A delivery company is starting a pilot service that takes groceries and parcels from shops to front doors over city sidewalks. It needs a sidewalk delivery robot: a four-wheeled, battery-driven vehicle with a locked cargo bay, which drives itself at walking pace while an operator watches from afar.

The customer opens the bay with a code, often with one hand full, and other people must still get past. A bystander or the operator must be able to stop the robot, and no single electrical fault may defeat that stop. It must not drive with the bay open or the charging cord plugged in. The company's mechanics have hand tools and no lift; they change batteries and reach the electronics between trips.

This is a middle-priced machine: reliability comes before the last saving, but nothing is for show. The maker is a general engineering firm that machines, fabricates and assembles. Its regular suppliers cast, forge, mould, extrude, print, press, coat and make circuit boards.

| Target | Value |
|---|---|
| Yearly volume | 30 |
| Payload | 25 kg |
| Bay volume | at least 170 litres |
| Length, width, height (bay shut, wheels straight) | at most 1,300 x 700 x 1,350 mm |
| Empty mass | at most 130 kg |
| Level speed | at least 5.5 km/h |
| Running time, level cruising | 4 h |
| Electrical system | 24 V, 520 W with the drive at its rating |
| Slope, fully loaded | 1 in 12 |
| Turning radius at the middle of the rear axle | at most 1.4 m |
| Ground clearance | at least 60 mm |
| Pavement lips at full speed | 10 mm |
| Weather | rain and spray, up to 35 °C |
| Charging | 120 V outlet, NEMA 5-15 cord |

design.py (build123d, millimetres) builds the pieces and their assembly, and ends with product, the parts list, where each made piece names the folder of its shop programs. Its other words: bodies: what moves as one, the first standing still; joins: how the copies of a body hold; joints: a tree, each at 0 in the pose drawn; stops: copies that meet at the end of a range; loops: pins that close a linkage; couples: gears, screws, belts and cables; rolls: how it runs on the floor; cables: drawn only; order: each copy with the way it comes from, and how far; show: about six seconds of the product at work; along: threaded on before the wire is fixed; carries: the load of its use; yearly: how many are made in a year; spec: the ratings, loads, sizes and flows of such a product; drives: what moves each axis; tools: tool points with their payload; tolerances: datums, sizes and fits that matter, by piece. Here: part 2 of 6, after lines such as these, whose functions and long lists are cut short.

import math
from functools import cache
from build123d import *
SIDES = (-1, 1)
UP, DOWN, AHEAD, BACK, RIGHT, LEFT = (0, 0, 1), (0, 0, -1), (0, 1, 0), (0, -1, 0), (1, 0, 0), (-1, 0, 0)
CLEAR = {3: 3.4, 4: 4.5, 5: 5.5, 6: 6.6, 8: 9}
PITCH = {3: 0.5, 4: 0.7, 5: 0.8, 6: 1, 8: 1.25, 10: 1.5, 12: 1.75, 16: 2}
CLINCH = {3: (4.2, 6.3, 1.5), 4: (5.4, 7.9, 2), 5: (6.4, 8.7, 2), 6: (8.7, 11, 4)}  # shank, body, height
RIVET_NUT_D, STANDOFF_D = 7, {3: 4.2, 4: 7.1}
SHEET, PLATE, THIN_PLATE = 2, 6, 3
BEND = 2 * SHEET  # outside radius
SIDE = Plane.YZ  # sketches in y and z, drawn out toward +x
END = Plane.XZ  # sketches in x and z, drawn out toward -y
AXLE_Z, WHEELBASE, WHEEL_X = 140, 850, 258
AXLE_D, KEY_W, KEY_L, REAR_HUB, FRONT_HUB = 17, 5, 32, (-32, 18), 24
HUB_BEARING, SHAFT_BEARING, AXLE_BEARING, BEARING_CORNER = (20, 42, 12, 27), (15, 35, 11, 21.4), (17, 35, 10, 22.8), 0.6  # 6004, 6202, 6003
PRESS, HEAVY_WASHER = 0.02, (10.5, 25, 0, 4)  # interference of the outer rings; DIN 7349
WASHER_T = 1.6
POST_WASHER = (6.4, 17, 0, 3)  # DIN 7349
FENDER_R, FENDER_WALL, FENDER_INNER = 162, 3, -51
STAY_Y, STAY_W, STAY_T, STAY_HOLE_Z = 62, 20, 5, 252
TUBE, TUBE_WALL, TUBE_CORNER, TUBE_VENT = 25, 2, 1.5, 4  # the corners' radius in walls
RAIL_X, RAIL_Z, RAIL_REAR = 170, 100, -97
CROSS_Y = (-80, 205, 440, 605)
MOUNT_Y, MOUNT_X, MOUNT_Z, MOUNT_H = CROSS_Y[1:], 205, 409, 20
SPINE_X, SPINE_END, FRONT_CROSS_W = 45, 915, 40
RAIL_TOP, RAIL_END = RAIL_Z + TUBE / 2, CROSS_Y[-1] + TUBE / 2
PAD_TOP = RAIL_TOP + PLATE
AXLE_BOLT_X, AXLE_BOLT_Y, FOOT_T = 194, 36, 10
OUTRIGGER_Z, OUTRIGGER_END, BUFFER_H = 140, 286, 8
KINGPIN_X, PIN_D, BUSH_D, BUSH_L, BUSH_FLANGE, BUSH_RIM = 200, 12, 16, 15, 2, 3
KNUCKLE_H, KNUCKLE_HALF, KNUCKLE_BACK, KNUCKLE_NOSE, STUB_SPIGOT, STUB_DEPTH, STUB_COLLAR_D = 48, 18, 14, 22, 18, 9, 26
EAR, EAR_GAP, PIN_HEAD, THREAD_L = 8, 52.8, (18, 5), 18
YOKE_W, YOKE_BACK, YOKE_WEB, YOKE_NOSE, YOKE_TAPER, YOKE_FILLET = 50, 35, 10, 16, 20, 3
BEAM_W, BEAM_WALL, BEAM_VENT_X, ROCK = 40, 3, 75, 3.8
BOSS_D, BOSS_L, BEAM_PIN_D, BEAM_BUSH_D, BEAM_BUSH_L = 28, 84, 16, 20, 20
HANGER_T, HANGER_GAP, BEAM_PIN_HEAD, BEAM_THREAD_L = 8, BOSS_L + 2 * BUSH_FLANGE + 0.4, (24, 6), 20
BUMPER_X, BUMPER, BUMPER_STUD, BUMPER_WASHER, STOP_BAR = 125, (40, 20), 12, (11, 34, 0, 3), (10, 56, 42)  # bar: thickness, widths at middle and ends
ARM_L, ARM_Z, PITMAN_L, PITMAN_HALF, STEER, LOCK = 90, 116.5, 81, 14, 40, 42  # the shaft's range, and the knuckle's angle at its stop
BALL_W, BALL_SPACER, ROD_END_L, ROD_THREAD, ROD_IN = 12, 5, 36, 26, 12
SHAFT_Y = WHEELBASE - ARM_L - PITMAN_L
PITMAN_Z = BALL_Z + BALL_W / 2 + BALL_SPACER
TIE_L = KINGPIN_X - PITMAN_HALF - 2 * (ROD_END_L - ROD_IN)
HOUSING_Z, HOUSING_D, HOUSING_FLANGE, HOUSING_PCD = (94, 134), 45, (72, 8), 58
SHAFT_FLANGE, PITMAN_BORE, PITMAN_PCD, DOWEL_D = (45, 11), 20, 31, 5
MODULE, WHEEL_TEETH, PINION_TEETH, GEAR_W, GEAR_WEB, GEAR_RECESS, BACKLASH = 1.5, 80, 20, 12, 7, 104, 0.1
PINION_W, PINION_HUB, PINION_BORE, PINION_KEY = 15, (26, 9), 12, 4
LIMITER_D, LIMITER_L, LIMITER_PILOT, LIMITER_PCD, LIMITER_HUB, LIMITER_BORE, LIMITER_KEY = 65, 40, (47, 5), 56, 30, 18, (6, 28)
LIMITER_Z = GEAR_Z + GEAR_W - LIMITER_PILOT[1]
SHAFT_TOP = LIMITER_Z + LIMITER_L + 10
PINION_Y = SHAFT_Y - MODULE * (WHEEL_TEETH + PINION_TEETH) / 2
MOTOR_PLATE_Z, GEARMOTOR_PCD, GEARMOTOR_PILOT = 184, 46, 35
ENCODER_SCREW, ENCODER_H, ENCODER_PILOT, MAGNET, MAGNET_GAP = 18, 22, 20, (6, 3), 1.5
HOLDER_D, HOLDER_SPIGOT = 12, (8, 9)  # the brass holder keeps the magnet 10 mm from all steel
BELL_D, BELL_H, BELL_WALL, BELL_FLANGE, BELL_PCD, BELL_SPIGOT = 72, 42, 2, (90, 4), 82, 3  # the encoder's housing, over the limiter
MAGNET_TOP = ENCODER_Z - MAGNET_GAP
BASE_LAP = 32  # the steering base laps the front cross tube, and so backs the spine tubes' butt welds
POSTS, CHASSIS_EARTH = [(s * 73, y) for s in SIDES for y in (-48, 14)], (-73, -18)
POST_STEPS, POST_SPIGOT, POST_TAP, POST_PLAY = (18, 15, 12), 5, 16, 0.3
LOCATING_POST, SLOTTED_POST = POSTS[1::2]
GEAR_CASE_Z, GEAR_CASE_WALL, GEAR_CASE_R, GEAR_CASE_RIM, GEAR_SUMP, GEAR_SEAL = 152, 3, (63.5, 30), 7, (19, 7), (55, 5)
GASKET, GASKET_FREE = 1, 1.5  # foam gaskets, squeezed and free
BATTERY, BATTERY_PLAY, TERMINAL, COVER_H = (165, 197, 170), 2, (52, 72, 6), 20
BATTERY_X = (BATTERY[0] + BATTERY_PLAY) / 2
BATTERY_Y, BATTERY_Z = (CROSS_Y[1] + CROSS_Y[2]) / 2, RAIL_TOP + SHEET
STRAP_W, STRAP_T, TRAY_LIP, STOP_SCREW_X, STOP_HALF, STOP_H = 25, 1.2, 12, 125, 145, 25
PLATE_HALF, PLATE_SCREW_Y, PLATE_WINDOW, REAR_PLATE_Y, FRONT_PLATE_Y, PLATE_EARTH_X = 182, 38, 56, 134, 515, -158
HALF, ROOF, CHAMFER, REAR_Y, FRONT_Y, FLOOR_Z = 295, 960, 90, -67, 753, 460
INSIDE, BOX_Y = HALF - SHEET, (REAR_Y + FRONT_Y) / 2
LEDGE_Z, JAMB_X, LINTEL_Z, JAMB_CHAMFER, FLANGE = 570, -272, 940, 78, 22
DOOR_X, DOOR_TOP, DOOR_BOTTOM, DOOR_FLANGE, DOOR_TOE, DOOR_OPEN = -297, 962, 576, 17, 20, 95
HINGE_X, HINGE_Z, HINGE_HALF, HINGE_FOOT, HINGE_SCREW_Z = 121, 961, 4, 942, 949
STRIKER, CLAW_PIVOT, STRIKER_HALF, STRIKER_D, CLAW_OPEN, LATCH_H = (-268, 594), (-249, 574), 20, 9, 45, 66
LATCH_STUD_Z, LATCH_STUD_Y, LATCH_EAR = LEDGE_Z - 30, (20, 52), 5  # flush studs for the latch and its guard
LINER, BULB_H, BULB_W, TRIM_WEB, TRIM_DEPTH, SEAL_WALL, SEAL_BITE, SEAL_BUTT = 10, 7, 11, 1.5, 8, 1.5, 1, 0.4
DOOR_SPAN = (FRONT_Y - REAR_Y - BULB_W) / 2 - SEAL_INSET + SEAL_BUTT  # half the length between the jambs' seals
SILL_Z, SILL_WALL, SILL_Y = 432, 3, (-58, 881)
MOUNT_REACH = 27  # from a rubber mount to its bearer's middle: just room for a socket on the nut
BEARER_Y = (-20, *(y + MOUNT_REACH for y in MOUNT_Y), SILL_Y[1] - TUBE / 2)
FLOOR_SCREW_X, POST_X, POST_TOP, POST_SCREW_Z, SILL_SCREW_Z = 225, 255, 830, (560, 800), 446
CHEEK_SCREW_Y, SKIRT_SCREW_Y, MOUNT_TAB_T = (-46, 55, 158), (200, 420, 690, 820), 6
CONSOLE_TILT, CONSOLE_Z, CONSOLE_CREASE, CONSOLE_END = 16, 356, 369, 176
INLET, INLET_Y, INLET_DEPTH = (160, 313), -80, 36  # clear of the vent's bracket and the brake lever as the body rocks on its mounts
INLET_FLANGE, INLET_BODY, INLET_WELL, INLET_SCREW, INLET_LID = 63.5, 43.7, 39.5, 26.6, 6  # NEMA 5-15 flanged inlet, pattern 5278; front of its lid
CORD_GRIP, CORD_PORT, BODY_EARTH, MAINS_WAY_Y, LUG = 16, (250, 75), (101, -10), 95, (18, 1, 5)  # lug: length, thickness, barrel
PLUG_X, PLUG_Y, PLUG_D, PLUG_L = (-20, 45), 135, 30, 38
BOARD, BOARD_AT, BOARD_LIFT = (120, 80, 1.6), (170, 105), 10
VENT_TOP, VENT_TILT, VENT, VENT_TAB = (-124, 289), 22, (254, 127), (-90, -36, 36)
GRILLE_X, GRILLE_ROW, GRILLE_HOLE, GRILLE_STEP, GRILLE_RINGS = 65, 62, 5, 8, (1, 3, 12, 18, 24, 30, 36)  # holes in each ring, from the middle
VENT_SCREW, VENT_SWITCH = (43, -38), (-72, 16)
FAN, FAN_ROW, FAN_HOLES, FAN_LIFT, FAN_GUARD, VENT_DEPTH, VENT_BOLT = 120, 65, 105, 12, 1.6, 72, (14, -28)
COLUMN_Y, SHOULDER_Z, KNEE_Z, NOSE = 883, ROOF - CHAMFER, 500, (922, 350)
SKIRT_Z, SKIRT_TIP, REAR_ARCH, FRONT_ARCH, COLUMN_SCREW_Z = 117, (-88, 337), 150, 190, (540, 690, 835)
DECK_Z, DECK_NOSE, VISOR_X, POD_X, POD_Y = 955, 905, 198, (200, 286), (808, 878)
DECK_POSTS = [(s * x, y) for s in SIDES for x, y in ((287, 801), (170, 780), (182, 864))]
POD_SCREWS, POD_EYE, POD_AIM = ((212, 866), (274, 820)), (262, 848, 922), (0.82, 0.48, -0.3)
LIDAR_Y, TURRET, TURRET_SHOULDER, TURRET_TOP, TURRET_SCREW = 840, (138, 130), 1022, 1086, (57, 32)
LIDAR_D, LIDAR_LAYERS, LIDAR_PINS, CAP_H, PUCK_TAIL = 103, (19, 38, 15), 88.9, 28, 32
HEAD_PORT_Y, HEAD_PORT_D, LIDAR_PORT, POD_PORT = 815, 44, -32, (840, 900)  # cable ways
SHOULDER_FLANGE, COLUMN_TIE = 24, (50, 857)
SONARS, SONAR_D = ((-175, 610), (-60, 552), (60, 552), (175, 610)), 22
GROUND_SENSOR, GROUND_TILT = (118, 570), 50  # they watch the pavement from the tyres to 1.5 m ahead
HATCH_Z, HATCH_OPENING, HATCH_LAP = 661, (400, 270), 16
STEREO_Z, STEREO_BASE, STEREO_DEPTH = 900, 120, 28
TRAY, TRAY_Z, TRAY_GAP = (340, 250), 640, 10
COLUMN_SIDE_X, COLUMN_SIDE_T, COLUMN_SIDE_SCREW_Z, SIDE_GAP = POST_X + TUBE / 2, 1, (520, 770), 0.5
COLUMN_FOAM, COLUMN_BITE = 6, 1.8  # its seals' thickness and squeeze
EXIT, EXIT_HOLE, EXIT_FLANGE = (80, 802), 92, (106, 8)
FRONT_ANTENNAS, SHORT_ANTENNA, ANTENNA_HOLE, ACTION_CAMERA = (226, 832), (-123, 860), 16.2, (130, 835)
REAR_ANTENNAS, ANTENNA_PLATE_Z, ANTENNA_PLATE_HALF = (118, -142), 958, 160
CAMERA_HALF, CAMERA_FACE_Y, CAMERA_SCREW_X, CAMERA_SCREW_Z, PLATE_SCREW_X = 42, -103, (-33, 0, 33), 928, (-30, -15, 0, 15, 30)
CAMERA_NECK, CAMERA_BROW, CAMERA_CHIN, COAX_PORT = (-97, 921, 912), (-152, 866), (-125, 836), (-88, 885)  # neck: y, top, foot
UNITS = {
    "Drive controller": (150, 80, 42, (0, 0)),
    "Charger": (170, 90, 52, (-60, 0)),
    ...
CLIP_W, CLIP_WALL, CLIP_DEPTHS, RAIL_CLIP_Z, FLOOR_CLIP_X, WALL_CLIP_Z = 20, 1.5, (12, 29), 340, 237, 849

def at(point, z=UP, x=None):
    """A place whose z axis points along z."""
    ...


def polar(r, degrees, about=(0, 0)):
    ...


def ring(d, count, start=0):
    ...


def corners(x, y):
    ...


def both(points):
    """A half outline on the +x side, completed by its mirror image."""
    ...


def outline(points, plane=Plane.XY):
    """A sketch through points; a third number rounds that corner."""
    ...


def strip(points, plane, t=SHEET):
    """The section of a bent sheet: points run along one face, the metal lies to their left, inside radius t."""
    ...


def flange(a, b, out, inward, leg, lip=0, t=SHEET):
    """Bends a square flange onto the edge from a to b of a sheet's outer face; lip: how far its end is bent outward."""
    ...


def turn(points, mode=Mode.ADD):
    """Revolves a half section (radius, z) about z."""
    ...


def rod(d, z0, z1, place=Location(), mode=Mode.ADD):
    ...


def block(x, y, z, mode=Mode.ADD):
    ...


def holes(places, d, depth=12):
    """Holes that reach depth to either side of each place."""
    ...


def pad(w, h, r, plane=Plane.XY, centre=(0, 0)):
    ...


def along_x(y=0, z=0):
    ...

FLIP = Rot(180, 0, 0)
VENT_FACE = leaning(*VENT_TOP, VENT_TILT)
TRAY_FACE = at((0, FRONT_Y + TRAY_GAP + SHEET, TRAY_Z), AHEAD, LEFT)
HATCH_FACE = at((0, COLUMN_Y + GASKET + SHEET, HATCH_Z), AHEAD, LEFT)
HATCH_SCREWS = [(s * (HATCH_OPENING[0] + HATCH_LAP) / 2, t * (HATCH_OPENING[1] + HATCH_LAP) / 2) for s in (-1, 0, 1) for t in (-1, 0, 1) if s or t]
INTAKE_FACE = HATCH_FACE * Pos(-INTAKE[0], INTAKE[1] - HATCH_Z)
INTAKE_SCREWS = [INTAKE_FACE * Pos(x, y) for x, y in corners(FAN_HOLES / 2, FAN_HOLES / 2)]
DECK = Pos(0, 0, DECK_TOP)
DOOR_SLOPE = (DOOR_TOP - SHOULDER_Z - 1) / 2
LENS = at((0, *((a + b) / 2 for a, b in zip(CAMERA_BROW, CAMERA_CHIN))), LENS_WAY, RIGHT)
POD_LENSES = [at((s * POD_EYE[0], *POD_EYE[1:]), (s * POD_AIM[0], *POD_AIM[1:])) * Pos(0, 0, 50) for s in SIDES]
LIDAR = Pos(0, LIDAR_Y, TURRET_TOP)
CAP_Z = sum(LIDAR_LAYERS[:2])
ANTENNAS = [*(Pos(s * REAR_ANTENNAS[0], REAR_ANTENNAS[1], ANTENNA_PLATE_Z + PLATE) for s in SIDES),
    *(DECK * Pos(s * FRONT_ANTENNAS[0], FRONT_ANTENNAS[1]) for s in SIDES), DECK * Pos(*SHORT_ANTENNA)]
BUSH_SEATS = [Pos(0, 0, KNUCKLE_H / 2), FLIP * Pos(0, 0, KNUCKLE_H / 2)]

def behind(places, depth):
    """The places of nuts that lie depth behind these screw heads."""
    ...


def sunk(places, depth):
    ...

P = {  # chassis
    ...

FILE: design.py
    "Rear camera": [LENS],
    "Camera screw": [at((x, CAMERA_FACE_Y, CAMERA_SCREW_Z), BACK) for x in CAMERA_SCREW_X],
    "Coax grommet": [at((s * CAMERA_HALF, *COAX_PORT), (s, 0, 0)) for s in SIDES],
    "Antenna plate": [Pos(0, REAR_ANTENNAS[1], ANTENNA_PLATE_Z)],
    "Antenna plate screw": [Pos(x, REAR_Y - 20, ANTENNA_PLATE_Z + PLATE) for x in PLATE_SCREW_X],
    "Antenna": ANTENNAS[:4],
    "Short antenna": ANTENNAS[4:],
    "Antenna nut": behind(ANTENNAS, PLATE),
    "Antenna plug": behind(ANTENNAS, PLATE + 6),
    # clips of the harnesses
    "Cable clip": [*(at((s * (RAIL_X - TUBE / 2), y, RAIL_CLIP_Z), (-s, 0, 0), UP) for s in SIDES for y in MOUNT_Y[:2]),
        *(at((x, BOX_Y, DOOR_TOP - SHEET), DOWN, AHEAD) for x in (-120, 30)), *(at((x, MAINS_WAY_Y, CONSOLE_Z), DOWN, AHEAD) for x in (10, -110, 130))],
    "Harness clip": [*(at((s * FLOOR_CLIP_X, y, FLOOR_Z - TUBE), DOWN, RIGHT) for s in SIDES for y in BEARER_Y[1:-1]),
        *(at((INSIDE - LINER, y, WALL_CLIP_Z), LEFT, UP) for y in (40, 220, 400, 580))],
    # sensor column
    "Electronics tray": sunk([TRAY_FACE], SHEET),
    "Tray isolator": [TRAY_FACE * Pos(x, y, -SHEET - TRAY_GAP) for x, y in corners(TRAY[0] / 2 - 12, TRAY[1] / 2 - 12)],
    "Front panel screw": [at((s * POST_X, COLUMN_Y, z), AHEAD) for s in SIDES for z in POST_SCREW_Z],
    "Column screw": [at((s * COLUMN_TIE[0], FRONT_Y - SHEET, COLUMN_TIE[1]), BACK) for s in SIDES],
    "Shoulder grommet": [Pos(0, HEAD_PORT_Y, SHOULDER_Z)],
    "Deck grommet": [DECK * Pos(0, HEAD_PORT_Y)],
    "Service hatch": sunk([HATCH_FACE], SHEET),
    "Hatch gasket": behind([HATCH_FACE], SHEET),
    "Hatch screw": [HATCH_FACE * Pos(x, y) for x, y in HATCH_SCREWS],
    "Sonar": [HATCH_FACE * Pos(-x, z - HATCH_Z) for x, z in SONARS],
    "Ground sensor": [HATCH_FACE * Pos(-s * GROUND_SENSOR[0], GROUND_SENSOR[1] - HATCH_Z) for s in SIDES],
    **dict.fromkeys(("Intake cowl", "Intake filter"), [INTAKE_FACE]),
    "Intake insert": behind(INTAKE_SCREWS, 0),
    **dict.fromkeys(("Column fan", "Column fan rotor"), sunk([INTAKE_FACE], SHEET)),
    "Column fan guard": behind([INTAKE_FACE], SHEET + 25),
    "Column fan screw": behind(INTAKE_SCREWS, SHEET + 25 + FAN_GUARD),
    "Exit filter": [at((s * EXIT[0], EXIT[1], FLOOR_Z), DOWN, RIGHT) for s in SIDES],
    "Column side": [at((x, 0, 0), RIGHT, AHEAD) for x in (-COLUMN_SIDE_X - COLUMN_SIDE_T, COLUMN_SIDE_X)],
    "Column side seal": [at((x, 0, 0), RIGHT, AHEAD) for x in (-COLUMN_SIDE_X, COLUMN_SIDE_X - COLUMN_FOAM)],
    "Column side screw": [at((s * (COLUMN_SIDE_X + COLUMN_SIDE_T), BEARER_Y[-1], z), (s, 0, 0)) for s in SIDES for z in COLUMN_SIDE_SCREW_Z],
    "Apron seal": [Pos(0, COLUMN_Y, FLOOR_Z + SHEET - COLUMN_BITE)],
    "Visor back": [Pos(0, FRONT_Y + BEND, SHOULDER_Z)],
    "Visor": [Pos(0, COLUMN_Y - 3, SHOULDER_Z)],
    "Visor screw": [at((s * 130, COLUMN_Y - 18, SHOULDER_Z - SHEET), DOWN) for s in SIDES],
    "Stereo camera": [at((0, COLUMN_Y - 3 - SHEET, STEREO_Z), AHEAD, LEFT)],
    "Stereo camera screw": [at((s * 25, COLUMN_Y - 3, STEREO_Z), AHEAD) for s in SIDES],
    **{f"{side} pod": [Pos(s * POD_X[0], POD_Y[0], SHOULDER_Z)] for side, s in zip(("Left", "Right"), SIDES)},
    "Pod screw": [at((s * x, y, SHOULDER_Z - SHEET), DOWN) for s in SIDES for x, y in POD_SCREWS],
    "Corner camera": POD_LENSES,
    "Deck post": [Pos(x, y, SHOULDER_Z) for x, y in DECK_POSTS],
    "Deck post screw": [at((x, y, SHOULDER_Z - SHEET), DOWN) for x, y in DECK_POSTS],
    "Sensor deck": [Pos(0, LIDAR_Y, DECK_Z)],
    "Deck screw": [DECK * Pos(x, y) for x, y in DECK_POSTS],
    "Turret": [DECK * Pos(0, LIDAR_Y)],
    "Turret arch": [DECK * Pos(0, LIDAR_Y - TURRET[1] / 2)],
    "Turret screw": [at((x, LIDAR_Y + y, DECK_Z), DOWN) for x, y in corners(*TURRET_SCREW)],
    **{name: [LIDAR] for name in ("Lidar base", "Lidar window", "Lidar top", "Lidar rotor")},
    "Lidar screw": behind([LIDAR], 6),
    "Lidar pin": [LIDAR * Pos(s * LIDAR_PINS / 2, 0, -4) for s in SIDES],
    "Lidar cap": [LIDAR * Pos(0, 0, CAP_Z)],
    "Satellite antenna": [LIDAR * Pos(0, 0, CAP_Z + CAP_H)],
    **dict.fromkeys(("Action camera", "Action camera mount"), [DECK * Pos(*ACTION_CAMERA)]),
    "Skirt screw": [at((s * HALF, y, z), (s, 0, 0)) for s in SIDES for y,
        z in (*((y, SILL_SCREW_Z) for y in SKIRT_SCREW_Y), *((COLUMN_Y - 14, z) for z in COLUMN_SCREW_Z))],
}
PANEL_THREADS = {"Key switch": 19, "Battery meter": 52, "Mode switch": 6, "Fan switch": 6, "Start button": 12, "Stop button": 22, "Radio aerial": 6, "Brake lamp": 8,
    "Ready lamp": 8, "Power plug": PLUG_D, "Signal plug": PLUG_D, "Sonar": SONAR_D, "Ground sensor": SONAR_D}
P |= {  # nuts and inserts, from their screws
    "Motor post screw": sunk(P["Motor post washer"], -POST_WASHER[3]),
    "Axle nut": behind(P["Axle bolt"], FOOT_T + PLATE),
    "Fender insert": sunk(P["Fender screw"], STAY_T),
    "Ball nut": behind(P["Ball screw"], BALL_W + BALL_SPACER + PLATE),
    "Bearer rivet nut": sunk(P["Battery stop screw"], 2 * SHEET),
    "Rail rivet nut": sunk(P["Plate screw"], THIN_PLATE),
    "Stay rivet nut": sunk(P["Vent stay screw"], SHEET),
    "Floor rivet nut": sunk(P["Floor screw"], SHEET),
    "Post rivet nut": sunk(P["Front panel screw"], SHEET) + sunk(P["Column side screw"], COLUMN_SIDE_T),
    "Vent clinch nut": behind(P["Vent screw"], 2 * SHEET),
    "Upper mount nut": sunk(P["Mount tab"], -MOUNT_TAB_T),
    "Lower mount nut": behind(P["Rubber mount"], PLATE),
    "Hood clinch nut": behind(P["Hood screw"], 2 * SHEET),
    "Spring bracket clinch nut": behind(P["Spring bracket screw"], SHEET + THIN_PLATE),
    "Latch nut": sunk(P["Latch stud"], -SHEET - LATCH_EAR),
    "Striker nut": behind(P["Striker screw"], 2 * (STRIKER_HALF + SHEET + WASHER_T)),
    "Column clinch nut": behind(P["Column screw"], 2 * SHEET),
    "Cheek clinch nut": [behind([p], SHEET + (SILL_WALL if p.position.Z > SILL_Z else SHEET))[0] for p in P["Cheek screw"]],
    "Skirt clinch nut": [behind([p], SHEET + (SILL_WALL if p.position.Z < FLOOR_Z else SHEET))[0] for p in P["Skirt screw"]],
    "Panel clinch nut": behind(P["Panel screw"], 2 * SHEET + GASKET),
    "Breaker nut": behind(P["Breaker screw"], 4 + SHEET),
    "Board screw": sunk(P["Board standoff"], -BOARD_LIFT - BOARD[2]),
    "Inlet clinch nut": behind(P["Inlet screw"], 3 + SHEET),
    "Inlet bracket clinch nut": behind(P["Inlet bracket screw"], 2 * SHEET),
    "Camera clinch nut": behind(P["Camera screw"], REAR_Y - CAMERA_FACE_Y + SHEET),
    "Antenna plate insert": sunk(P["Antenna plate screw"], PLATE),
    "Tray clinch nut": behind(P["Tray isolator"], SHEET),
    "Tray nut": sunk(P["Tray isolator"], -TRAY_GAP - SHEET),
    "Hatch clinch nut": behind(P["Hatch screw"], 2 * SHEET + GASKET),
    "Visor clinch nut": behind(P["Visor screw"], 2 * SHEET),
    "Pod insert": sunk(P["Pod screw"], SHEET),
    "Turret insert": sunk(P["Turret screw"], PLATE),
    **{f"{name} nut": behind(P[name], SHEET) for name in PANEL_THREADS},
}


def on(piece, places):
    """Places in the coordinates of the first copy of piece."""
    return [P[piece][0].inverse() * p for p in places]


# ---------------------------------------------------------------- chassis


def tube(plane, start, end, w=TUBE, h=TUBE, wall=TUBE_WALL):
    """A length of square tube along the plane's normal."""
    extrude(pad(w, h, TUBE_CORNER * wall, plane.offset(start)), end - start, dir=plane.z_dir)
    extrude(pad(w - 2 * wall, h - 2 * wall, (TUBE_CORNER - 1) * wall, plane.offset(start)), end - start, dir=plane.z_dir, mode=Mode.SUBTRACT)


def plate(points, t, plane=Plane.XY, mode=Mode.ADD):
    extrude(outline(points, plane), t, dir=plane.z_dir, mode=mode)


def window(w, h, r, place, depth=4):
    extrude(pad(w, h, r, Plane(place)), depth, both=True, mode=Mode.SUBTRACT)


def slot(d, play, place, depth=4):
    """A slot that lets a screw shift by play either way along the place's x axis."""
    with BuildSketch(Plane(place)) as sketch:
        SlotCenterToCenter(2 * play, d)
    extrude(sketch.sketch, depth, both=True, mode=Mode.SUBTRACT)


LENGTHWISE = Plane.ZX
CROSS_HALF = RAIL_X - TUBE / 2


@cache
def make_rail():
    with BuildPart() as rail:
        tube(LENGTHWISE, RAIL_REAR, RAIL_END)
        holes([(0, y + s * PLATE_SCREW_Y, TUBE / 2) for y in (REAR_PLATE_Y, FRONT_PLATE_Y) for s in SIDES], RIVET_NUT_D, 4)
    return rail.part


@cache
def make_rear_cross_tube():
    with BuildPart() as cross:
        tube(SIDE, -CROSS_HALF, CROSS_HALF)
        holes(on("Rear cross tube", P["Stay rivet nut"]), RIVET_NUT_D, 4)
    return cross.part


@cache
def make_front_cross_tube():
    with BuildPart() as cross:
        tube(SIDE, -CROSS_HALF, CROSS_HALF, FRONT_CROSS_W)
        holes([(0, 0, -TUBE / 2)], TUBE_VENT, 4)
    return cross.part


@cache
def make_battery_bearer():
    with BuildPart() as bearer:
        tube(SIDE, -CROSS_HALF, CROSS_HALF)
        holes([(s * STOP_SCREW_X, 0, TUBE / 2) for s in SIDES], RIVET_NUT_D, 4)
    return bearer.part


@cache
def make_spine_tube():
    with BuildPart() as spine:
        tube(LENGTHWISE, 0, SPINE_END - RAIL_END)
    return spine.part


@cache
def make_upright():
    with BuildPart() as upright:
        tube(Plane.XY, 0, MOUNT_Z - PLATE - RAIL_TOP)
    return upright.part


OUTRIGGER_L = OUTRIGGER_END - RAIL_X - TUBE / 2


@cache
def make_outrigger():  # backs the skirt's lower edge against kicks
    with BuildPart() as outrigger:
        tube(Plane.XY, 0, OUTRIGGER_L)
    return outrigger.part


@cache
def make_mount_plate():
    with BuildPart() as mount:
        plate([(-52, -17, 4), (17, -17, 16), (17, 17, 16), (-52, 17, 4)], PLATE)
        holes([(0, 0)], CLEAR[8])
        holes([(RAIL_X - MOUNT_X, 0)], 6)
    return mount.part


@cache
def make_axle_pad():
    with BuildPart() as seat:
        extrude(pad(44, 2 * STAY_Y + 34, 4, centre=(16, 0)), PLATE)
        holes([(AXLE_BOLT_X - RAIL_X, s * AXLE_BOLT_Y) for s in SIDES], CLEAR[8])
    return seat.part


def fender_stay(foot_z):
    with BuildPart() as stay:
        top, half = STAY_HOLE_Z - foot_z + STAY_W / 2, STAY_W / 2
        plate([(-half, 0), (half, 0), (half, top, half), (-half, top, half)], STAY_T)
        holes([(0, top - half)], CLEAR[5])
    return stay.part


@cache
def make_rear_fender_stay():
    return fender_stay(PAD_TOP)


@cache
def make_front_fender_stay():
    return fender_stay(ARM_Z + PLATE)


@cache
def make_hanger():
    with BuildPart() as hanger:
        foot = RAIL_TOP - AXLE_Z
        plate(both([(SPINE_X + 8, foot), (SPINE_X + 8, foot + 14, 4), (20, 22, 16)]), HANGER_T)
        holes([(0, 0)], BEAM_PIN_D)
    return hanger.part


@cache
def make_stop_bar():  # carries the bump stops outboard
    with BuildPart() as bar:
        t, middle, end = STOP_BAR
        half = [(SPINE_X + TUBE, middle / 2, 30), (BUMPER_X + end / 2, end / 2, 16)]
        plate(both([(x, -y, r) for x, y, r in half] + half[::-1]), t, Plane.XY.offset(-t))
        holes([(s * BUMPER_X, 0) for s in SIDES], 10)
    return bar.part


@cache
def make_steering_base():  # faced and bored on the welded chassis
    with BuildPart() as base:
        plate(both([(86, RAIL_END - BASE_LAP - SHAFT_Y, 8), (86, 27, 8), (50, 40, 8)]), PLATE)
        holes([(0, 0)], HOUSING_D)
        holes(POSTS, POST_STEPS[2])
        holes([*ring(HOUSING_PCD, 4, 45), CHASSIS_EARTH], 6)
    return base.part


def fender(side):
    """A crowned shell over the tyre, with an inner wall and a tapered tail."""
    with BuildPart() as shell:
        with BuildSketch(Plane.XY):
            with BuildLine():
                skins = []
                for inset in (0, FENDER_WALL):
                    crown = [(FENDER_INNER + inset, 136), (-42 + 0.8 * inset, 151 - 0.7 * inset), (-22, FENDER_R - 3 - inset), (0, FENDER_R - inset),
                        (24, FENDER_R - 5 - inset), (42 - 0.6 * inset, 146 - 0.9 * inset)]
                    skins.append([(FENDER_INNER + inset, 116), *crown])
                    Line(*skins[-1][:2])
                    Spline(*crown, tangents=((0, 1), (1, -1.1)))
                Line(skins[0][0], skins[1][0])
                Line(skins[0][-1], skins[1][-1])
            make_face()
        revolve(axis=Axis.X, revolution_arc=175)
        plate([(0, 0), polar(200, 38), (200, -10), (0, -10)], 140, SIDE.offset(-70), Mode.SUBTRACT)
        tail = [(-70, 58), (-35, 58, 5), (-22, 16, 9), (24, 16, 9), (43, 70), (70, 70), (70, -10), (-70, -10)]
        plate(tail, 200, END, Mode.SUBTRACT)
        plate([(46, -62), (32, -12, 60), (32, 200), (60, 200), (60, -62)], 200, Plane.XY, Mode.SUBTRACT)
        for y in (-STAY_Y, STAY_Y):
            rod(13, FENDER_INNER + 1, FENDER_INNER + 7.5, along_x(y, STAY_HOLE_Z - AXLE_Z))
            rod(6, FENDER_INNER - 1, FENDER_INNER + 10, along_x(y, STAY_HOLE_Z - AXLE_Z), Mode.SUBTRACT)
        if side < 0:
            mirror(about=Plane.YZ, mode=Mode.REPLACE)
    return shell.part


@cache
def make_left_fender():
    return fender(-1)


@cache
def make_right_fender():
    return fender(1)


# ---------------------------------------------------------------- front axle and steering


def threaded_end(d, shoulder, length, way=1):
    """The half section of a male thread from a shoulder on, with its relief and chamfer."""
    root, relief = d / 2 - 0.75 * PITCH[d], 2 * PITCH[d]
    steps = [(root, 0), (root, relief), (d / 2, relief), (d / 2, length - 1), (d / 2 - 1, length)]
    return [(r, shoulder + way * z) for r, z in steps]


def pin_section(d, length, head, screw, screw_l):
    """The half section of a headed pin with a threaded end."""
    return [*reversed(threaded_end(screw, -length, screw_l, -1)), (d / 2 - 0.5, -length), (d / 2 - 0.02, 0.5 - length), (d / 2 - 0.02, 0), (head[0] / 2, 0),
        (head[0] / 2, head[1] - 0.5), (head[0] / 2 - 0.5, head[1])]


def sleeve(outside, bore, z0, z1, edge=0.3):
    with BuildPart() as part:
        rod(outside, z0, z1)
        holes([(0, 0, z0)], bore, z1 - z0 + 1)
        chamfer(part.edges().filter_by(GeomType.CIRCLE), edge)
    return part.part


BOSS_HOLE = BOSS_D + 0.2


@cache
def make_front_beam():
    with BuildPart() as beam:
        tube(SIDE, YOKE_BACK - KINGPIN_X, KINGPIN_X - YOKE_BACK, BEAM_W, BEAM_W, BEAM_WALL)
        holes([at((0, 0, 0), AHEAD)], BOSS_HOLE, BEAM_W)
        holes([(s * BEAM_VENT_X, 0, -BEAM_W / 2) for s in SIDES], TUBE_VENT, 5)
    return beam.part


@cache
def make_pivot_boss():
    return sleeve(BOSS_D, BEAM_BUSH_D, -BOSS_L / 2, BOSS_L / 2, 0.4)


YOKE_TOP, YOKE_THROAT = EAR_GAP / 2 + EAR, YOKE_BACK - YOKE_WEB
YOKE_APEX = YOKE_NOSE / math.sin(math.radians(YOKE_TAPER))
YOKE_SHOULDER = YOKE_APEX - YOKE_W / 2 / math.tan(math.radians(YOKE_TAPER))


@cache
def make_yoke():
    with BuildPart() as yoke:
        half, gap = YOKE_W / 2, EAR_GAP / 2
        plan = [(-YOKE_BACK, -half), (YOKE_SHOULDER, -half), (YOKE_APEX, 0, YOKE_NOSE), (YOKE_SHOULDER, half), (-YOKE_BACK, half)]
        extrude(outline(plan), YOKE_TOP, both=True)
        fork = [(YOKE_APEX, -gap), (YOKE_APEX, gap), (-YOKE_THROAT, gap, YOKE_FILLET), (-YOKE_THROAT, -gap, YOKE_FILLET)]
        extrude(outline(fork, END), half, both=True, mode=Mode.SUBTRACT)
        holes([(0, 0)], PIN_D, YOKE_TOP)
    return yoke.part


@cache
def make_knuckle():
    with BuildPart() as knuckle:
        block((-KNUCKLE_BACK, KNUCKLE_NOSE), (-KNUCKLE_HALF, KNUCKLE_HALF), (-KNUCKLE_H / 2, KNUCKLE_H / 2))
        for seat in BUSH_SEATS:
            with Locations(seat):
                CounterSinkHole(BUSH_D / 2, BUSH_D / 2 + 0.4, KNUCKLE_H / 2 + 1, 90)
        rod(STUB_SPIGOT, KNUCKLE_NOSE - STUB_DEPTH - 1, KNUCKLE_NOSE, along_x(), Mode.SUBTRACT)
    return knuckle.part


STUB_COLLAR = WHEEL_X - FRONT_HUB - KINGPIN_X - KNUCKLE_NOSE
STUB_END = STUB_COLLAR + 2 * FRONT_HUB - 0.3
STUB_R, SEAT_R = HUB_BEARING[0] / 2, SHAFT_BEARING[0] / 2
STUB_AXLE = [(STUB_SPIGOT / 2 - 0.8, -STUB_DEPTH), (STUB_SPIGOT / 2 - 0.02, 0.8 - STUB_DEPTH), (STUB_SPIGOT / 2 - 0.02, 0), (STUB_COLLAR_D / 2, 0),
    (STUB_COLLAR_D / 2, STUB_COLLAR), (STUB_R, STUB_COLLAR, BEARING_CORNER), (STUB_R, STUB_END - 0.5), (STUB_R - 0.5, STUB_END), *threaded_end(10, STUB_END, THREAD_L)]
PIN_L, BEAM_PIN_L = EAR_GAP + 2 * EAR - 0.1, HANGER_GAP + 2 * HANGER_T - 0.1
PIVOT_PIN, BEAM_PIN = pin_section(PIN_D, PIN_L, PIN_HEAD, 10, THREAD_L), pin_section(BEAM_PIN_D, BEAM_PIN_L, BEAM_PIN_HEAD, 12, BEAM_THREAD_L)
TIE_ROD = [*reversed(threaded_end(8, ROD_THREAD, ROD_THREAD, -1)), (5, ROD_THREAD), (5, TIE_L - ROD_THREAD), *threaded_end(8, TIE_L - ROD_THREAD, ROD_THREAD)]
SHAFT_FOOT, SHAFT_COLLAR, SHAFT_END = HOUSING_Z[0] + 0.3 - PITMAN_Z, HOUSING_Z[1] - PITMAN_Z, SHAFT_TOP - PITMAN_Z
FLANGE_R, FLANGE_TOP, LIMITER_SEAT = SHAFT_FLANGE[0] / 2, PLATE + SHAFT_FLANGE[1], LIMITER_Z - PITMAN_Z
COLLAR_R, KEYED_R, KEYED_END = PITMAN_BORE / 2 - 0.015, LIMITER_BORE / 2 - 0.01, LIMITER_SEAT + LIMITER_L - 2 * PITCH[16]
SHAFT_LOWER = [*reversed(threaded_end(10, SHAFT_FOOT, THREAD_L, -1)), (SEAT_R - 0.5, SHAFT_FOOT), (SEAT_R, SHAFT_FOOT + 0.5), (SEAT_R, SHAFT_COLLAR),
    (COLLAR_R - 0.3, SHAFT_COLLAR), (COLLAR_R, SHAFT_COLLAR + 0.3), (COLLAR_R, PLATE), (FLANGE_R, PLATE)]
SHAFT_UPPER = [(FLANGE_R, FLANGE_TOP - 1.5), (FLANGE_R - 1, FLANGE_TOP), (KEYED_R + 3, FLANGE_TOP), (KEYED_R + 3, LIMITER_SEAT), (KEYED_R, LIMITER_SEAT),
    (KEYED_R, KEYED_END - 0.5), (KEYED_R - 0.5, KEYED_END), *threaded_end(16, KEYED_END, SHAFT_END - KEYED_END)]  # the case's seal runs on the flange
HOUSING_FOOT, HOUSING_TOP, HOUSING_BORE, HOUSING_SEAT = HOUSING_Z[0] - PAD_TOP, HOUSING_Z[1] - PAD_TOP, 30, (SHAFT_BEARING[1] - PRESS) / 2
HOUSING = [(HOUSING_D / 2 - 0.8, HOUSING_FOOT), (HOUSING_D / 2 - 0.02, HOUSING_FOOT + 0.8), (HOUSING_D / 2 - 0.02, 0), (HOUSING_FLANGE[0] / 2, 0),
    (HOUSING_FLANGE[0] / 2, HOUSING_FLANGE[1]), (HOUSING_D / 2, HOUSING_FLANGE[1]), (HOUSING_D / 2, HOUSING_TOP - 0.5), (HOUSING_D / 2 - 0.5, HOUSING_TOP)]

PIN_FLATS, BEAM_PIN_FLATS, MAGNET_POCKET, HOLDER_POCKET = 14, 19, (MAGNET[0] + 0.1, MAGNET[1]), (HOLDER_SPIGOT[0], HOLDER_SPIGOT[1] + 1)
HOLDER_R, HOLDER_H = HOLDER_SPIGOT[0] / 2 - 0.025, MAGNET_TOP - SHAFT_TOP
MAGNET_HOLDER = [(HOLDER_R - 0.5, -HOLDER_SPIGOT[1]), (HOLDER_R, 0.5 - HOLDER_SPIGOT[1]), (HOLDER_R, 0), (HOLDER_D / 2, 0), (HOLDER_D / 2, HOLDER_H - 0.5),
    (HOLDER_D / 2 - 0.5, HOLDER_H)]
POST_H, POST_LEDGE, SPIGOT_R = MOTOR_PLATE_Z - PAD_TOP, GEAR_CASE_Z - PAD_TOP, POST_STEPS[2] / 2 - 0.01
MOTOR_POST = [(SPIGOT_R - 0.6, -POST_SPIGOT), (SPIGOT_R, 0.6 - POST_SPIGOT), (SPIGOT_R, 0), (POST_STEPS[0] / 2, 0), (POST_STEPS[0] / 2, POST_LEDGE),
    (POST_STEPS[1] / 2, POST_LEDGE), (POST_STEPS[1] / 2, POST_H), (SPIGOT_R, POST_H), (SPIGOT_R, POST_H + POST_SPIGOT - 0.6), (SPIGOT_R - 0.6, POST_H + POST_SPIGOT)]


def solid(section):
    """Closes a half section on the axis."""
    return [(0, section[0][1]), *section, (0, section[-1][1])]


@cache
def make_stub_axle():
    with BuildPart() as stub:
        turn(solid(STUB_AXLE))
    return stub.part


def headed_pin(section, head, flats):
    with BuildPart() as pin:
        turn(solid(section))
        for s in SIDES:
            block((-head[0], head[0]), (s * flats / 2, s * head[0]), (1, head[1]), Mode.SUBTRACT)
    return pin.part


@cache
def make_pivot_pin():
    return headed_pin(PIVOT_PIN, PIN_HEAD, PIN_FLATS)


@cache
def make_beam_pin():
    return headed_pin(BEAM_PIN, BEAM_PIN_HEAD, BEAM_PIN_FLATS)


def at_lock(x, y):
    """The point of the knuckle that lies at this point of the yoke at full lock."""
    return tuple(Vector(x, y).rotate(Axis.Z, LOCK))[:2]


@cache
def make_steering_arm():
    """Its heel lies flat on the yoke's side just past the steering's range."""
    with BuildPart() as arm:
        tip, heel, relief = -ARM_L - 13, -YOKE_W / 2, 2.5
        inner = [(-KNUCKLE_BACK, -KNUCKLE_HALF), (*at_lock(relief - YOKE_THROAT, heel), relief), (*at_lock(-YOKE_BACK - 2, heel), 3), (-14, tip, 11)]
        outer = [(13, tip, 11), (13, -72, 30), (30, -34, 20), (KNUCKLE_NOSE, -KNUCKLE_HALF)]
        plate(inner + outer, PLATE, Plane.XY.offset(-PLATE / 2))
        holes([(0, -ARM_L)], 8.2)
    return arm.part


@cache
def make_fender_tab():
    with BuildPart() as tab:
        tip = STAY_Y + STAY_W / 2 + 6
        plate([(-4, KNUCKLE_HALF), (18, KNUCKLE_HALF), (9, tip, 4), (-8, tip, 4)], PLATE, Plane.XY.offset(-PLATE / 2))
    return tab.part


HUB_SPACER_BORE = HUB_BEARING[0] + 0.25


@cache
def make_hub_spacer():
    return sleeve(25, HUB_SPACER_BORE, 0, 2 * (FRONT_HUB - HUB_BEARING[2]))


@cache
def make_shaft_spacer():
    return sleeve(20, SHAFT_BEARING[0] + 0.2, 0, HOUSING_Z[1] - HOUSING_Z[0] - 2 * SHAFT_BEARING[2])


@cache
def make_ball_spacer():
    return sleeve(11, 8.2, 0, BALL_SPACER, 0.2)


@cache
def make_motor_post():
    with BuildPart() as post:
        turn(solid(MOTOR_POST))
        holes([(0, 0, z) for z in (-POST_SPIGOT, POST_H + POST_SPIGOT)], 6, POST_TAP)
    return post.part


@cache
def make_magnet_holder():
    with BuildPart() as holder:
        turn(solid(MAGNET_HOLDER))
        holes([(0, 0, HOLDER_H)], *MAGNET_POCKET)
    return holder.part


@cache
def make_tie_rod():
    with BuildPart() as tie:
        turn(solid(TIE_ROD))
    return tie.part


@cache
def make_bearing_housing():
    with BuildPart() as housing:
        turn(solid(HOUSING))
        holes([(0, 0)], HOUSING_BORE, 30)
        for end in (Pos(0, 0, HOUSING_TOP), Pos(0, 0, HOUSING_FOOT) * FLIP):
            with Locations(end):
                CounterSinkHole(HOUSING_SEAT, HOUSING_SEAT + 0.5, SHAFT_BEARING[2], 90)  # seats of the 6202 bearings
        holes(ring(HOUSING_PCD, 4, 45), CLEAR[6])
    return housing.part


@cache
def make_steering_shaft():
    with BuildPart() as shaft:
        turn(solid(SHAFT_LOWER + SHAFT_UPPER))
        extrude(on("Steering shaft", P["Limiter key"])[0] * key_shape(*LIMITER_KEY), LIMITER_KEY[0], dir=RIGHT, mode=Mode.SUBTRACT)  # DIN 6885 key 6 x 6
        holes([(0, 0, SHAFT_END)], *HOLDER_POCKET)
        holes(ring(PITMAN_PCD, 4, 45), 6, FLANGE_TOP)
        holes([(PITMAN_PCD / 2, 0)], DOWEL_D, FLANGE_TOP)
    return shaft.part


@cache
def make_pitman_arm():
    with BuildPart() as arm:
        plate(both([(25, -25, 24), (25, 14, 30), (15, 48, 30), (PITMAN_HALF + 13, PITMAN_L - 9, 10), (PITMAN_HALF + 13, PITMAN_L + 13, 12)]), PLATE)
        holes([(0, 0)], PITMAN_BORE)
        holes(ring(PITMAN_PCD, 4, 45), CLEAR[6])
        holes([(PITMAN_PCD / 2, 0)], DOWEL_D)
        holes([(s * PITMAN_HALF, PITMAN_L) for s in SIDES], 8.2)
    return arm.part


def teeth(count):
    """The outline of a 20 degree involute spur gear with a tooth on +x."""
    pitch, pressure = MODULE * count / 2, math.radians(20)
    base, root, tip = pitch * math.cos(pressure), pitch - 1.25 * MODULE, pitch + MODULE
    involute = lambda r: math.tan(math.acos(min(base / r, 1))) - math.acos(min(base / r, 1))
    half = lambda r: math.degrees((math.pi * MODULE / 2 - BACKLASH) / (2 * pitch) + involute(pitch) - involute(r))
    start = max(base, root)
    radii = (start, start + 0.4 * (tip - start), tip)
    with BuildSketch() as gear:
        with BuildLine():
            for k in range(count):
                middle = 360 * k / count
                for s in SIDES:
                    ThreePointArc(*(polar(r, middle + s * half(r)) for r in radii))
                    if start > root:
                        Line(polar(root, middle + s * half(root)), polar(start, middle + s * half(start)))
                Line(polar(tip, middle - half(tip)), polar(tip, middle + half(tip)))
                Line(polar(root, middle + half(root)), polar(root, middle + 360 / count - half(root)))
        make_face()
    return gear.sketch


LIGHTENING = (ring(84, 8, 22.5), 16)


@cache
def make_steering_gear():
    with BuildPart() as gear:
        extrude(teeth(WHEEL_TEETH), GEAR_W, dir=UP)
        rod(GEAR_RECESS, 0, GEAR_W - GEAR_WEB, mode=Mode.SUBTRACT)
        with Locations((0, 0, GEAR_W)):
            CounterSinkHole(LIMITER_PILOT[0] / 2, LIMITER_PILOT[0] / 2 + 0.5, GEAR_W, 90)  # the torque limiter's pilot
        holes(ring(LIMITER_PCD, 8), CLEAR[4], 20)
        holes(*LIGHTENING, 20)
    return gear.part


PINION_KEYWAY = PINION_BORE / 2 + 1.8


@cache
def make_pinion():
    with BuildPart() as pinion:
        extrude(teeth(PINION_TEETH), PINION_W, dir=UP)
        rod(PINION_HUB[0], -PINION_HUB[1], 0)
        with Locations((0, 0, PINION_W)):
            CounterSinkHole(PINION_BORE / 2, PINION_BORE / 2 + 0.5, 30, 90)
        block((0, PINION_KEYWAY), (-PINION_KEY / 2, PINION_KEY / 2), (-20, 20), Mode.SUBTRACT)  # DIN 6885 key 4 x 4
        rod(5, PINION_KEYWAY - 2, PINION_HUB[0], along_x(0, -PINION_HUB[1] / 2), Mode.SUBTRACT)
    return pinion.part


MOTOR_Y = PINION_Y - SHAFT_Y


@cache
def make_motor_plate():
    """It is also the lid of the gear case."""
    with BuildPart() as bridge:
        plate(both([(26, MOTOR_Y - 38, 30), (54, -60, 10), (86, -60, 8), (86, 27, 8), (48, 72, 30)]), PLATE)
        holes([(0, 0)], BELL_D)
        holes([(0, MOTOR_Y)], GEARMOTOR_PILOT)
        holes([(x, MOTOR_Y + y) for x, y in ring(GEARMOTOR_PCD, 4, 45)], CLEAR[5])
        holes([LOCATING_POST], POST_STEPS[2])
        slot(POST_STEPS[2], POST_PLAY, Pos(*SLOTTED_POST), PLATE)
        holes(POSTS[::2], POST_STEPS[2] + 2 * POST_PLAY)
        holes(ring(BELL_PCD, 4, 45), 4)
    return bridge.part


BELL_R, BELL_ROOF = BELL_D / 2, BELL_H - PLATE
BELL_FOOT = [(BELL_R - 0.5, -BELL_SPIGOT), (BELL_R - 0.02, 0.5 - BELL_SPIGOT), (BELL_R - 0.02, 0), (BELL_FLANGE[0] / 2, 0)]
BELL_OUTSIDE = [(BELL_R - 1, BELL_H), (BELL_R, BELL_H - 1), (BELL_R, BELL_FLANGE[1]), (BELL_FLANGE[0] / 2, BELL_FLANGE[1])]
BELL_INSIDE = [(BELL_R - BELL_WALL + 0.5, -BELL_SPIGOT), (BELL_R - BELL_WALL, 0.5 - BELL_SPIGOT), (BELL_R - BELL_WALL, BELL_ROOF), (ENCODER_PILOT / 2, BELL_ROOF),
    (ENCODER_PILOT / 2, BELL_H)]


@cache
def make_encoder_housing():
    """It covers the torque limiter and centres the encoder over the shaft."""
    with BuildPart() as bell:
        turn([*BELL_FOOT, *BELL_OUTSIDE[::-1], *BELL_INSIDE[::-1]])
        holes(ring(BELL_PCD, 4, 45), CLEAR[4])
        holes([(s * ENCODER_SCREW, 0, BELL_H) for s in SIDES], 4)
    return bell.part


def gear_room(margin, z=0):
    """The room that both gears turn in, and a margin round it."""
    with BuildSketch(Plane.XY.offset(z)) as room:
        circles = [((0, y), r + margin) for y, r in zip((MOTOR_Y, 0), GEAR_CASE_R[::-1])]
        slant = math.degrees(math.asin((GEAR_CASE_R[0] - GEAR_CASE_R[1]) / MOTOR_Y))
        Polygon(*both([polar(r, slant, centre) for centre, r in circles]), align=None)
        for centre, r in circles:
            with Locations(centre):
                Circle(r)
    return room.sketch


@cache
def make_gear_case():
    """A pan that holds the gears' grease; it sits on the posts' ledges."""
    with BuildPart() as case:
        wall, top, sump = GEAR_CASE_WALL, MOTOR_PLATE_Z - GASKET - GEAR_CASE_Z, Pos(0, MOTOR_Y)
        extrude(gear_room(wall), top)
        extrude(gear_room(GEAR_CASE_RIM, top - wall), wall)
        for x, y in POSTS:
            rod(POST_STEPS[1] + 2 * wall, 0, top, Pos(x, y))
            block((x / 2, x), (y - wall, y + wall), (0, top))
        rod(2 * (GEAR_SUMP[0] + wall), -GEAR_SUMP[1], 0, sump)
        extrude(gear_room(0, wall), top, mode=Mode.SUBTRACT)
        rod(GEAR_SEAL[0] + 2 * wall, 0, 2 + GEAR_SEAL[1])
        rod(2 * GEAR_SUMP[0], wall - GEAR_SUMP[1], wall, sump, Mode.SUBTRACT)
        with Locations((0, 0, 2 + GEAR_SEAL[1])):
            CounterSinkHole(GEAR_SEAL[0] / 2, GEAR_SEAL[0] / 2 + 0.6, GEAR_SEAL[1], 90)  # seat of the DIN 3760 seal
        holes([(0, 0)], SHAFT_FLANGE[0] + 2, 4)
        holes(POSTS, POST_STEPS[1] + 0.5, top + 1)
    return case.part


@cache
def make_gear_case_gasket():  # at its free thickness
    with BuildPart() as gasket:
        extrude(gear_room(GEAR_CASE_RIM), GASKET_FREE)
        extrude(gear_room(-1), GASKET_FREE, mode=Mode.SUBTRACT)
        holes(POSTS, POST_STEPS[1] + 0.5)
    return gasket.part


# ---------------------------------------------------------------- trays

STOP_SCREW_Y = CROSS_Y[2] - BATTERY_Y
TRAY_END = STOP_SCREW_Y + 12


@cache
def make_battery_tray():
    """Its sides are low, so that each battery slides out between the uprights. A 3 g bump stresses it to 40 MPa, and its stops to 65."""
    with BuildPart() as tray:
        x, between = 2 * BATTERY_X + SHEET + 0.5, STOP_SCREW_Y - TUBE / 2 - 9  # it is lowered between the mount plates
        extrude(strip([(-x, TRAY_LIP), (-x, 0), (x, 0), (x, TRAY_LIP)], END), between, both=True)
        extrude(pad(2 * STOP_HALF + 10, 2 * TRAY_END, 4), SHEET)
        holes(corners(STOP_SCREW_X, STOP_SCREW_Y), CLEAR[5])
        for s in SIDES:
            window(90, 130, 15, Pos(s * BATTERY_X, 0))
        for x, y in corners(BATTERY_X, BATTERY[1] / 2 + STRAP_T / 2):
            window(STRAP_W + 4, STRAP_T + 2 * BATTERY_PLAY + 1, 2, Pos(x, y))
    return tray.part


@cache
def make_battery_stop():
    """Its slots let it be set against the batteries' ends."""
    with BuildPart() as angle:
        extrude(strip([(0, STOP_H), (0, 0), (TRAY_END - BATTERY[1] / 2, 0)], SIDE), STOP_HALF, both=True)
        for s in SIDES:
            block((s * BATTERY_X - STRAP_W / 2 - 3, s * BATTERY_X + STRAP_W / 2 + 3), (0, 3 * SHEET), (0, STOP_H), Mode.SUBTRACT)
            slot(CLEAR[5], BATTERY_PLAY, at((s * STOP_SCREW_X, STOP_SCREW_Y - BATTERY[1] / 2, 0), UP, AHEAD))
    return angle.part


def equipment_plate(name, screws, windows, studs=()):
    with BuildPart() as sheet:
        extrude(pad(2 * PLATE_HALF, 2 * PLATE_SCREW_Y + 24, 6), THIN_PLATE)
        holes(corners(RAIL_X, PLATE_SCREW_Y), CLEAR[5])
        holes(on(name, P[screws]), CLEAR[4])
        for x, wide in windows:
            window(wide, PLATE_WINDOW, 10, Pos(x, 0))
        for stud in on(name, studs):
            holes([stud], 6)
    return sheet.part


@cache
def make_rear_equipment_plate():
    return equipment_plate("Rear equipment plate", "Rear unit screw", [(s * 118, 64) for s in SIDES])


@cache
def make_front_equipment_plate():
    return equipment_plate("Front equipment plate", "Front unit screw", [(UNITS["Charger"][3][0], 120)], P["Earth stud"][1:])


@cache
def make_electronics_tray():
    with BuildPart() as tray:
        extrude(pad(*TRAY, 8), SHEET)
        holes(on("Electronics tray", P["Tray isolator"] + P["Tray unit screw"]), CLEAR[4], 20)
        for name in ("Computer", "Router"):  # the column's air reaches their backs
            long, wide, _, middle = UNITS[name]
            window(long - 46, wide - 30, 10, Pos(*middle))
        window(170, 44, 10, Pos(UNITS["Computer"][3][0], 80))
    return tray.part


# ---------------------------------------------------------------- vent plate and mains inlet


@cache
def make_vent_plate():
    with BuildPart() as vent:
        half, (left, right, high) = VENT[0] / 2, VENT_TAB
        plate([(-half, -VENT[1], 7), (half, -VENT[1], 7), (half, 0, 7), (right, 0, 7), (right, high, 7), (left, high, 7), (left, 0, 7), (-half, 0, 7)], SHEET,
            Plane.XY.offset(-SHEET))
        rings = [point for k, count in enumerate(GRILLE_RINGS) for point in ring(2 * k * GRILLE_STEP, count, 90)]
        grille = [(x, y) for x, y in rings if x < GRILLE_STEP + 1 or y < GRILLE_STEP + x / 5]  # the corner round each screw stays whole
        holes([(s * (GRILLE_X - x), y - GRILLE_ROW) for s in SIDES for x, y in grille], GRILLE_HOLE)
        holes(on("Vent plate", P["Vent screw"]), CLEAR[5])
        holes(on("Vent plate", P["Fan standoff"]), STANDOFF_D[4])
        holes([VENT_SWITCH], PANEL_THREADS["Fan switch"] + 0.3)
    return vent.part


@cache
def make_vent_bracket():
    with BuildPart() as bracket:
        extrude(strip([(VENT_BOLT[1] - 12, -VENT_DEPTH), (-1, -VENT_DEPTH), (-1, -SHEET), (VENT_SCREW[1] - 10, -SHEET)], SIDE), VENT_SCREW[0] + 11, both=True)
        block((11 - VENT_SCREW[0], VENT_SCREW[0] - 11), (-60, 1), (-14, 0), Mode.SUBTRACT)
        wide, waist = VENT_SCREW[0] + 11, VENT_BOLT[0] + 12  # it narrows to the motor's pads
        extrude(outline(both([(wide, 1), (wide, -20, 6), (waist, -36, 6), (waist, -VENT_DEPTH - 1)]), END), 60, both=True, mode=Mode.INTERSECT)
        holes(on("Vent bracket", P["Vent screw"]), CLINCH[5][0])
        holes(on("Vent bracket", P["Vent bracket screw"]), CLEAR[5])
    return bracket.part


@cache
def make_vent_stay():  # takes knocks on the vent plate into the frame
    with BuildPart() as stay:
        row = -FAN_ROW - FAN_HOLES / 2
        tab = [tuple(p.position)[1:] for p in on("Vent stay", [VENT_FACE * Pos(0, row + y, -FAN_LIFT - 25 - FAN_GUARD) for y in (9, -16)])]
        extrude(strip([*tab, (-SHEET, 18), (-SHEET, -12)], SIDE), 22, both=True)
        holes(on("Vent stay", [P["Fan screw"][k] for k in (2, 4)]), CLEAR[4], 4)
        slot(CLEAR[5], 2, at((0, 0, 0), BACK, UP))
    return stay.part


@cache
def make_inlet_bracket():
    with BuildPart() as bracket:
        top = CONSOLE_Z - INLET[1]
        plate([(-40, top - 2 * SHEET), (-40, 2, 20), (-24, -33, 24), (24, -33, 24), (40, 2, 20), (40, top - 2 * SHEET)], SHEET, Plane.XY.offset(-SHEET))
        flange((-40, top - 2 * SHEET, 0), (40, top - 2 * SHEET, 0), AHEAD, DOWN, 32)
        holes([(0, 0)], INLET_BODY + 0.3)
        holes(on("Inlet bracket", P["Inlet screw"]), CLINCH[3][0])
        holes(on("Inlet bracket", P["Inlet bracket screw"]), CLEAR[4], 4)
    return bracket.part


# ---------------------------------------------------------------- body frame

BEARER_HALF = INSIDE - SILL_WALL
SILL = [(0, 0), (0, TUBE), (-SILL_WALL, TUBE), (-SILL_WALL, SILL_WALL), (-TUBE, SILL_WALL), (-TUBE, 0)]


def sill(side):
    with BuildPart() as angle:
        plate(SILL, SILL_Y[1] - SILL_Y[0], END.offset(-SILL_Y[1]))
        for d, ys in ((4, CHEEK_SCREW_Y), (5, SKIRT_SCREW_Y)):
            holes([along_x(y, SILL_SCREW_Z - SILL_Z) for y in ys], CLINCH[d][0], 5)
        if side < 0:
            mirror(about=Plane.YZ, mode=Mode.REPLACE)
    return angle.part


@cache
def make_left_sill():
    return sill(-1)


@cache
def make_right_sill():
    return sill(1)


@cache
def make_floor_bearer():
    with BuildPart() as bearer:
        tube(SIDE, -BEARER_HALF, BEARER_HALF)
        holes([(s * FLOOR_SCREW_X, 0, TUBE / 2) for s in SIDES], RIVET_NUT_D, 4)
    return bearer.part


@cache
def make_front_bearer():
    with BuildPart() as bearer:
        tube(SIDE, -BEARER_HALF, BEARER_HALF)
        holes([(0, 0, -TUBE / 2)], TUBE_VENT, 4)
    return bearer.part


@cache
def make_bulkhead():
    """Shuts the console off from the wheels' spray; its slots take the sills."""
    with BuildPart() as wall:
        under, over, toe = SILL_Z - 0.3, SILL_Z + SILL_WALL, INSIDE - TUBE - 0.3
        edge = [(PANEL_W, CONSOLE_Z + 2, 2), (PANEL_W, under), (toe, under), (toe, over), (BEARER_HALF, over), (BEARER_HALF, FLOOR_Z)]
        plate(both([(x, z - FLOOR_Z, *r) for x, z, *r in edge]), SHEET, END)
        holes(on("Bulkhead", P["Power grommet"][:1] + P["Signal grommet"][:2]), GROMMET_HOLE)
    return wall.part


@cache
def make_column_post():
    with BuildPart() as post:
        tube(Plane.XY, 0, POST_TOP - FLOOR_Z)
        holes([at((0, TUBE / 2, z - FLOOR_Z), AHEAD) for z in POST_SCREW_Z], RIVET_NUT_D, 4)
        holes([along_x(0, z - FLOOR_Z) for z in COLUMN_SIDE_SCREW_Z], RIVET_NUT_D, TUBE)  # through both walls, so that it fits either side
    return post.part


@cache
def make_mount_tab():
    with BuildPart() as tab:
        plate([(-17, -16, 12), (17, -16, 12), (17, MOUNT_REACH + 18, 3), (-17, MOUNT_REACH + 18, 3)], MOUNT_TAB_T)
        holes([(0, 0)], CLEAR[8])
    return tab.part


# ---------------------------------------------------------------- cargo box and door

GROMMET_HOLE, GROMMET_BORE, COAX_HOLE = 20, 14, 10
JAMB = [(HINGE_X + HINGE_HALF, LINTEL_Z), (JAMB_X + JAMB_CHAMFER, LINTEL_Z), (JAMB_X, LINTEL_Z - JAMB_CHAMFER), (JAMB_X, LEDGE_Z + SHEET)]
SIDE_WALL = [(HALF, FLOOR_Z + SHEET), (HALF, SHOULDER_Z), (HALF - CHAMFER, ROOF), (HINGE_X + HINGE_HALF, ROOF)]
DOOR = [(HINGE_X - HINGE_HALF, DOOR_TOP), (DOOR_X + 2 * DOOR_SLOPE, DOOR_TOP), (DOOR_X, DOOR_TOP - 2 * DOOR_SLOPE), (DOOR_X, DOOR_BOTTOM)]
DOOR_ENDS = ((REAR_Y, BOX_Y - DOOR_SPAN), (BOX_Y + DOOR_SPAN, FRONT_Y))
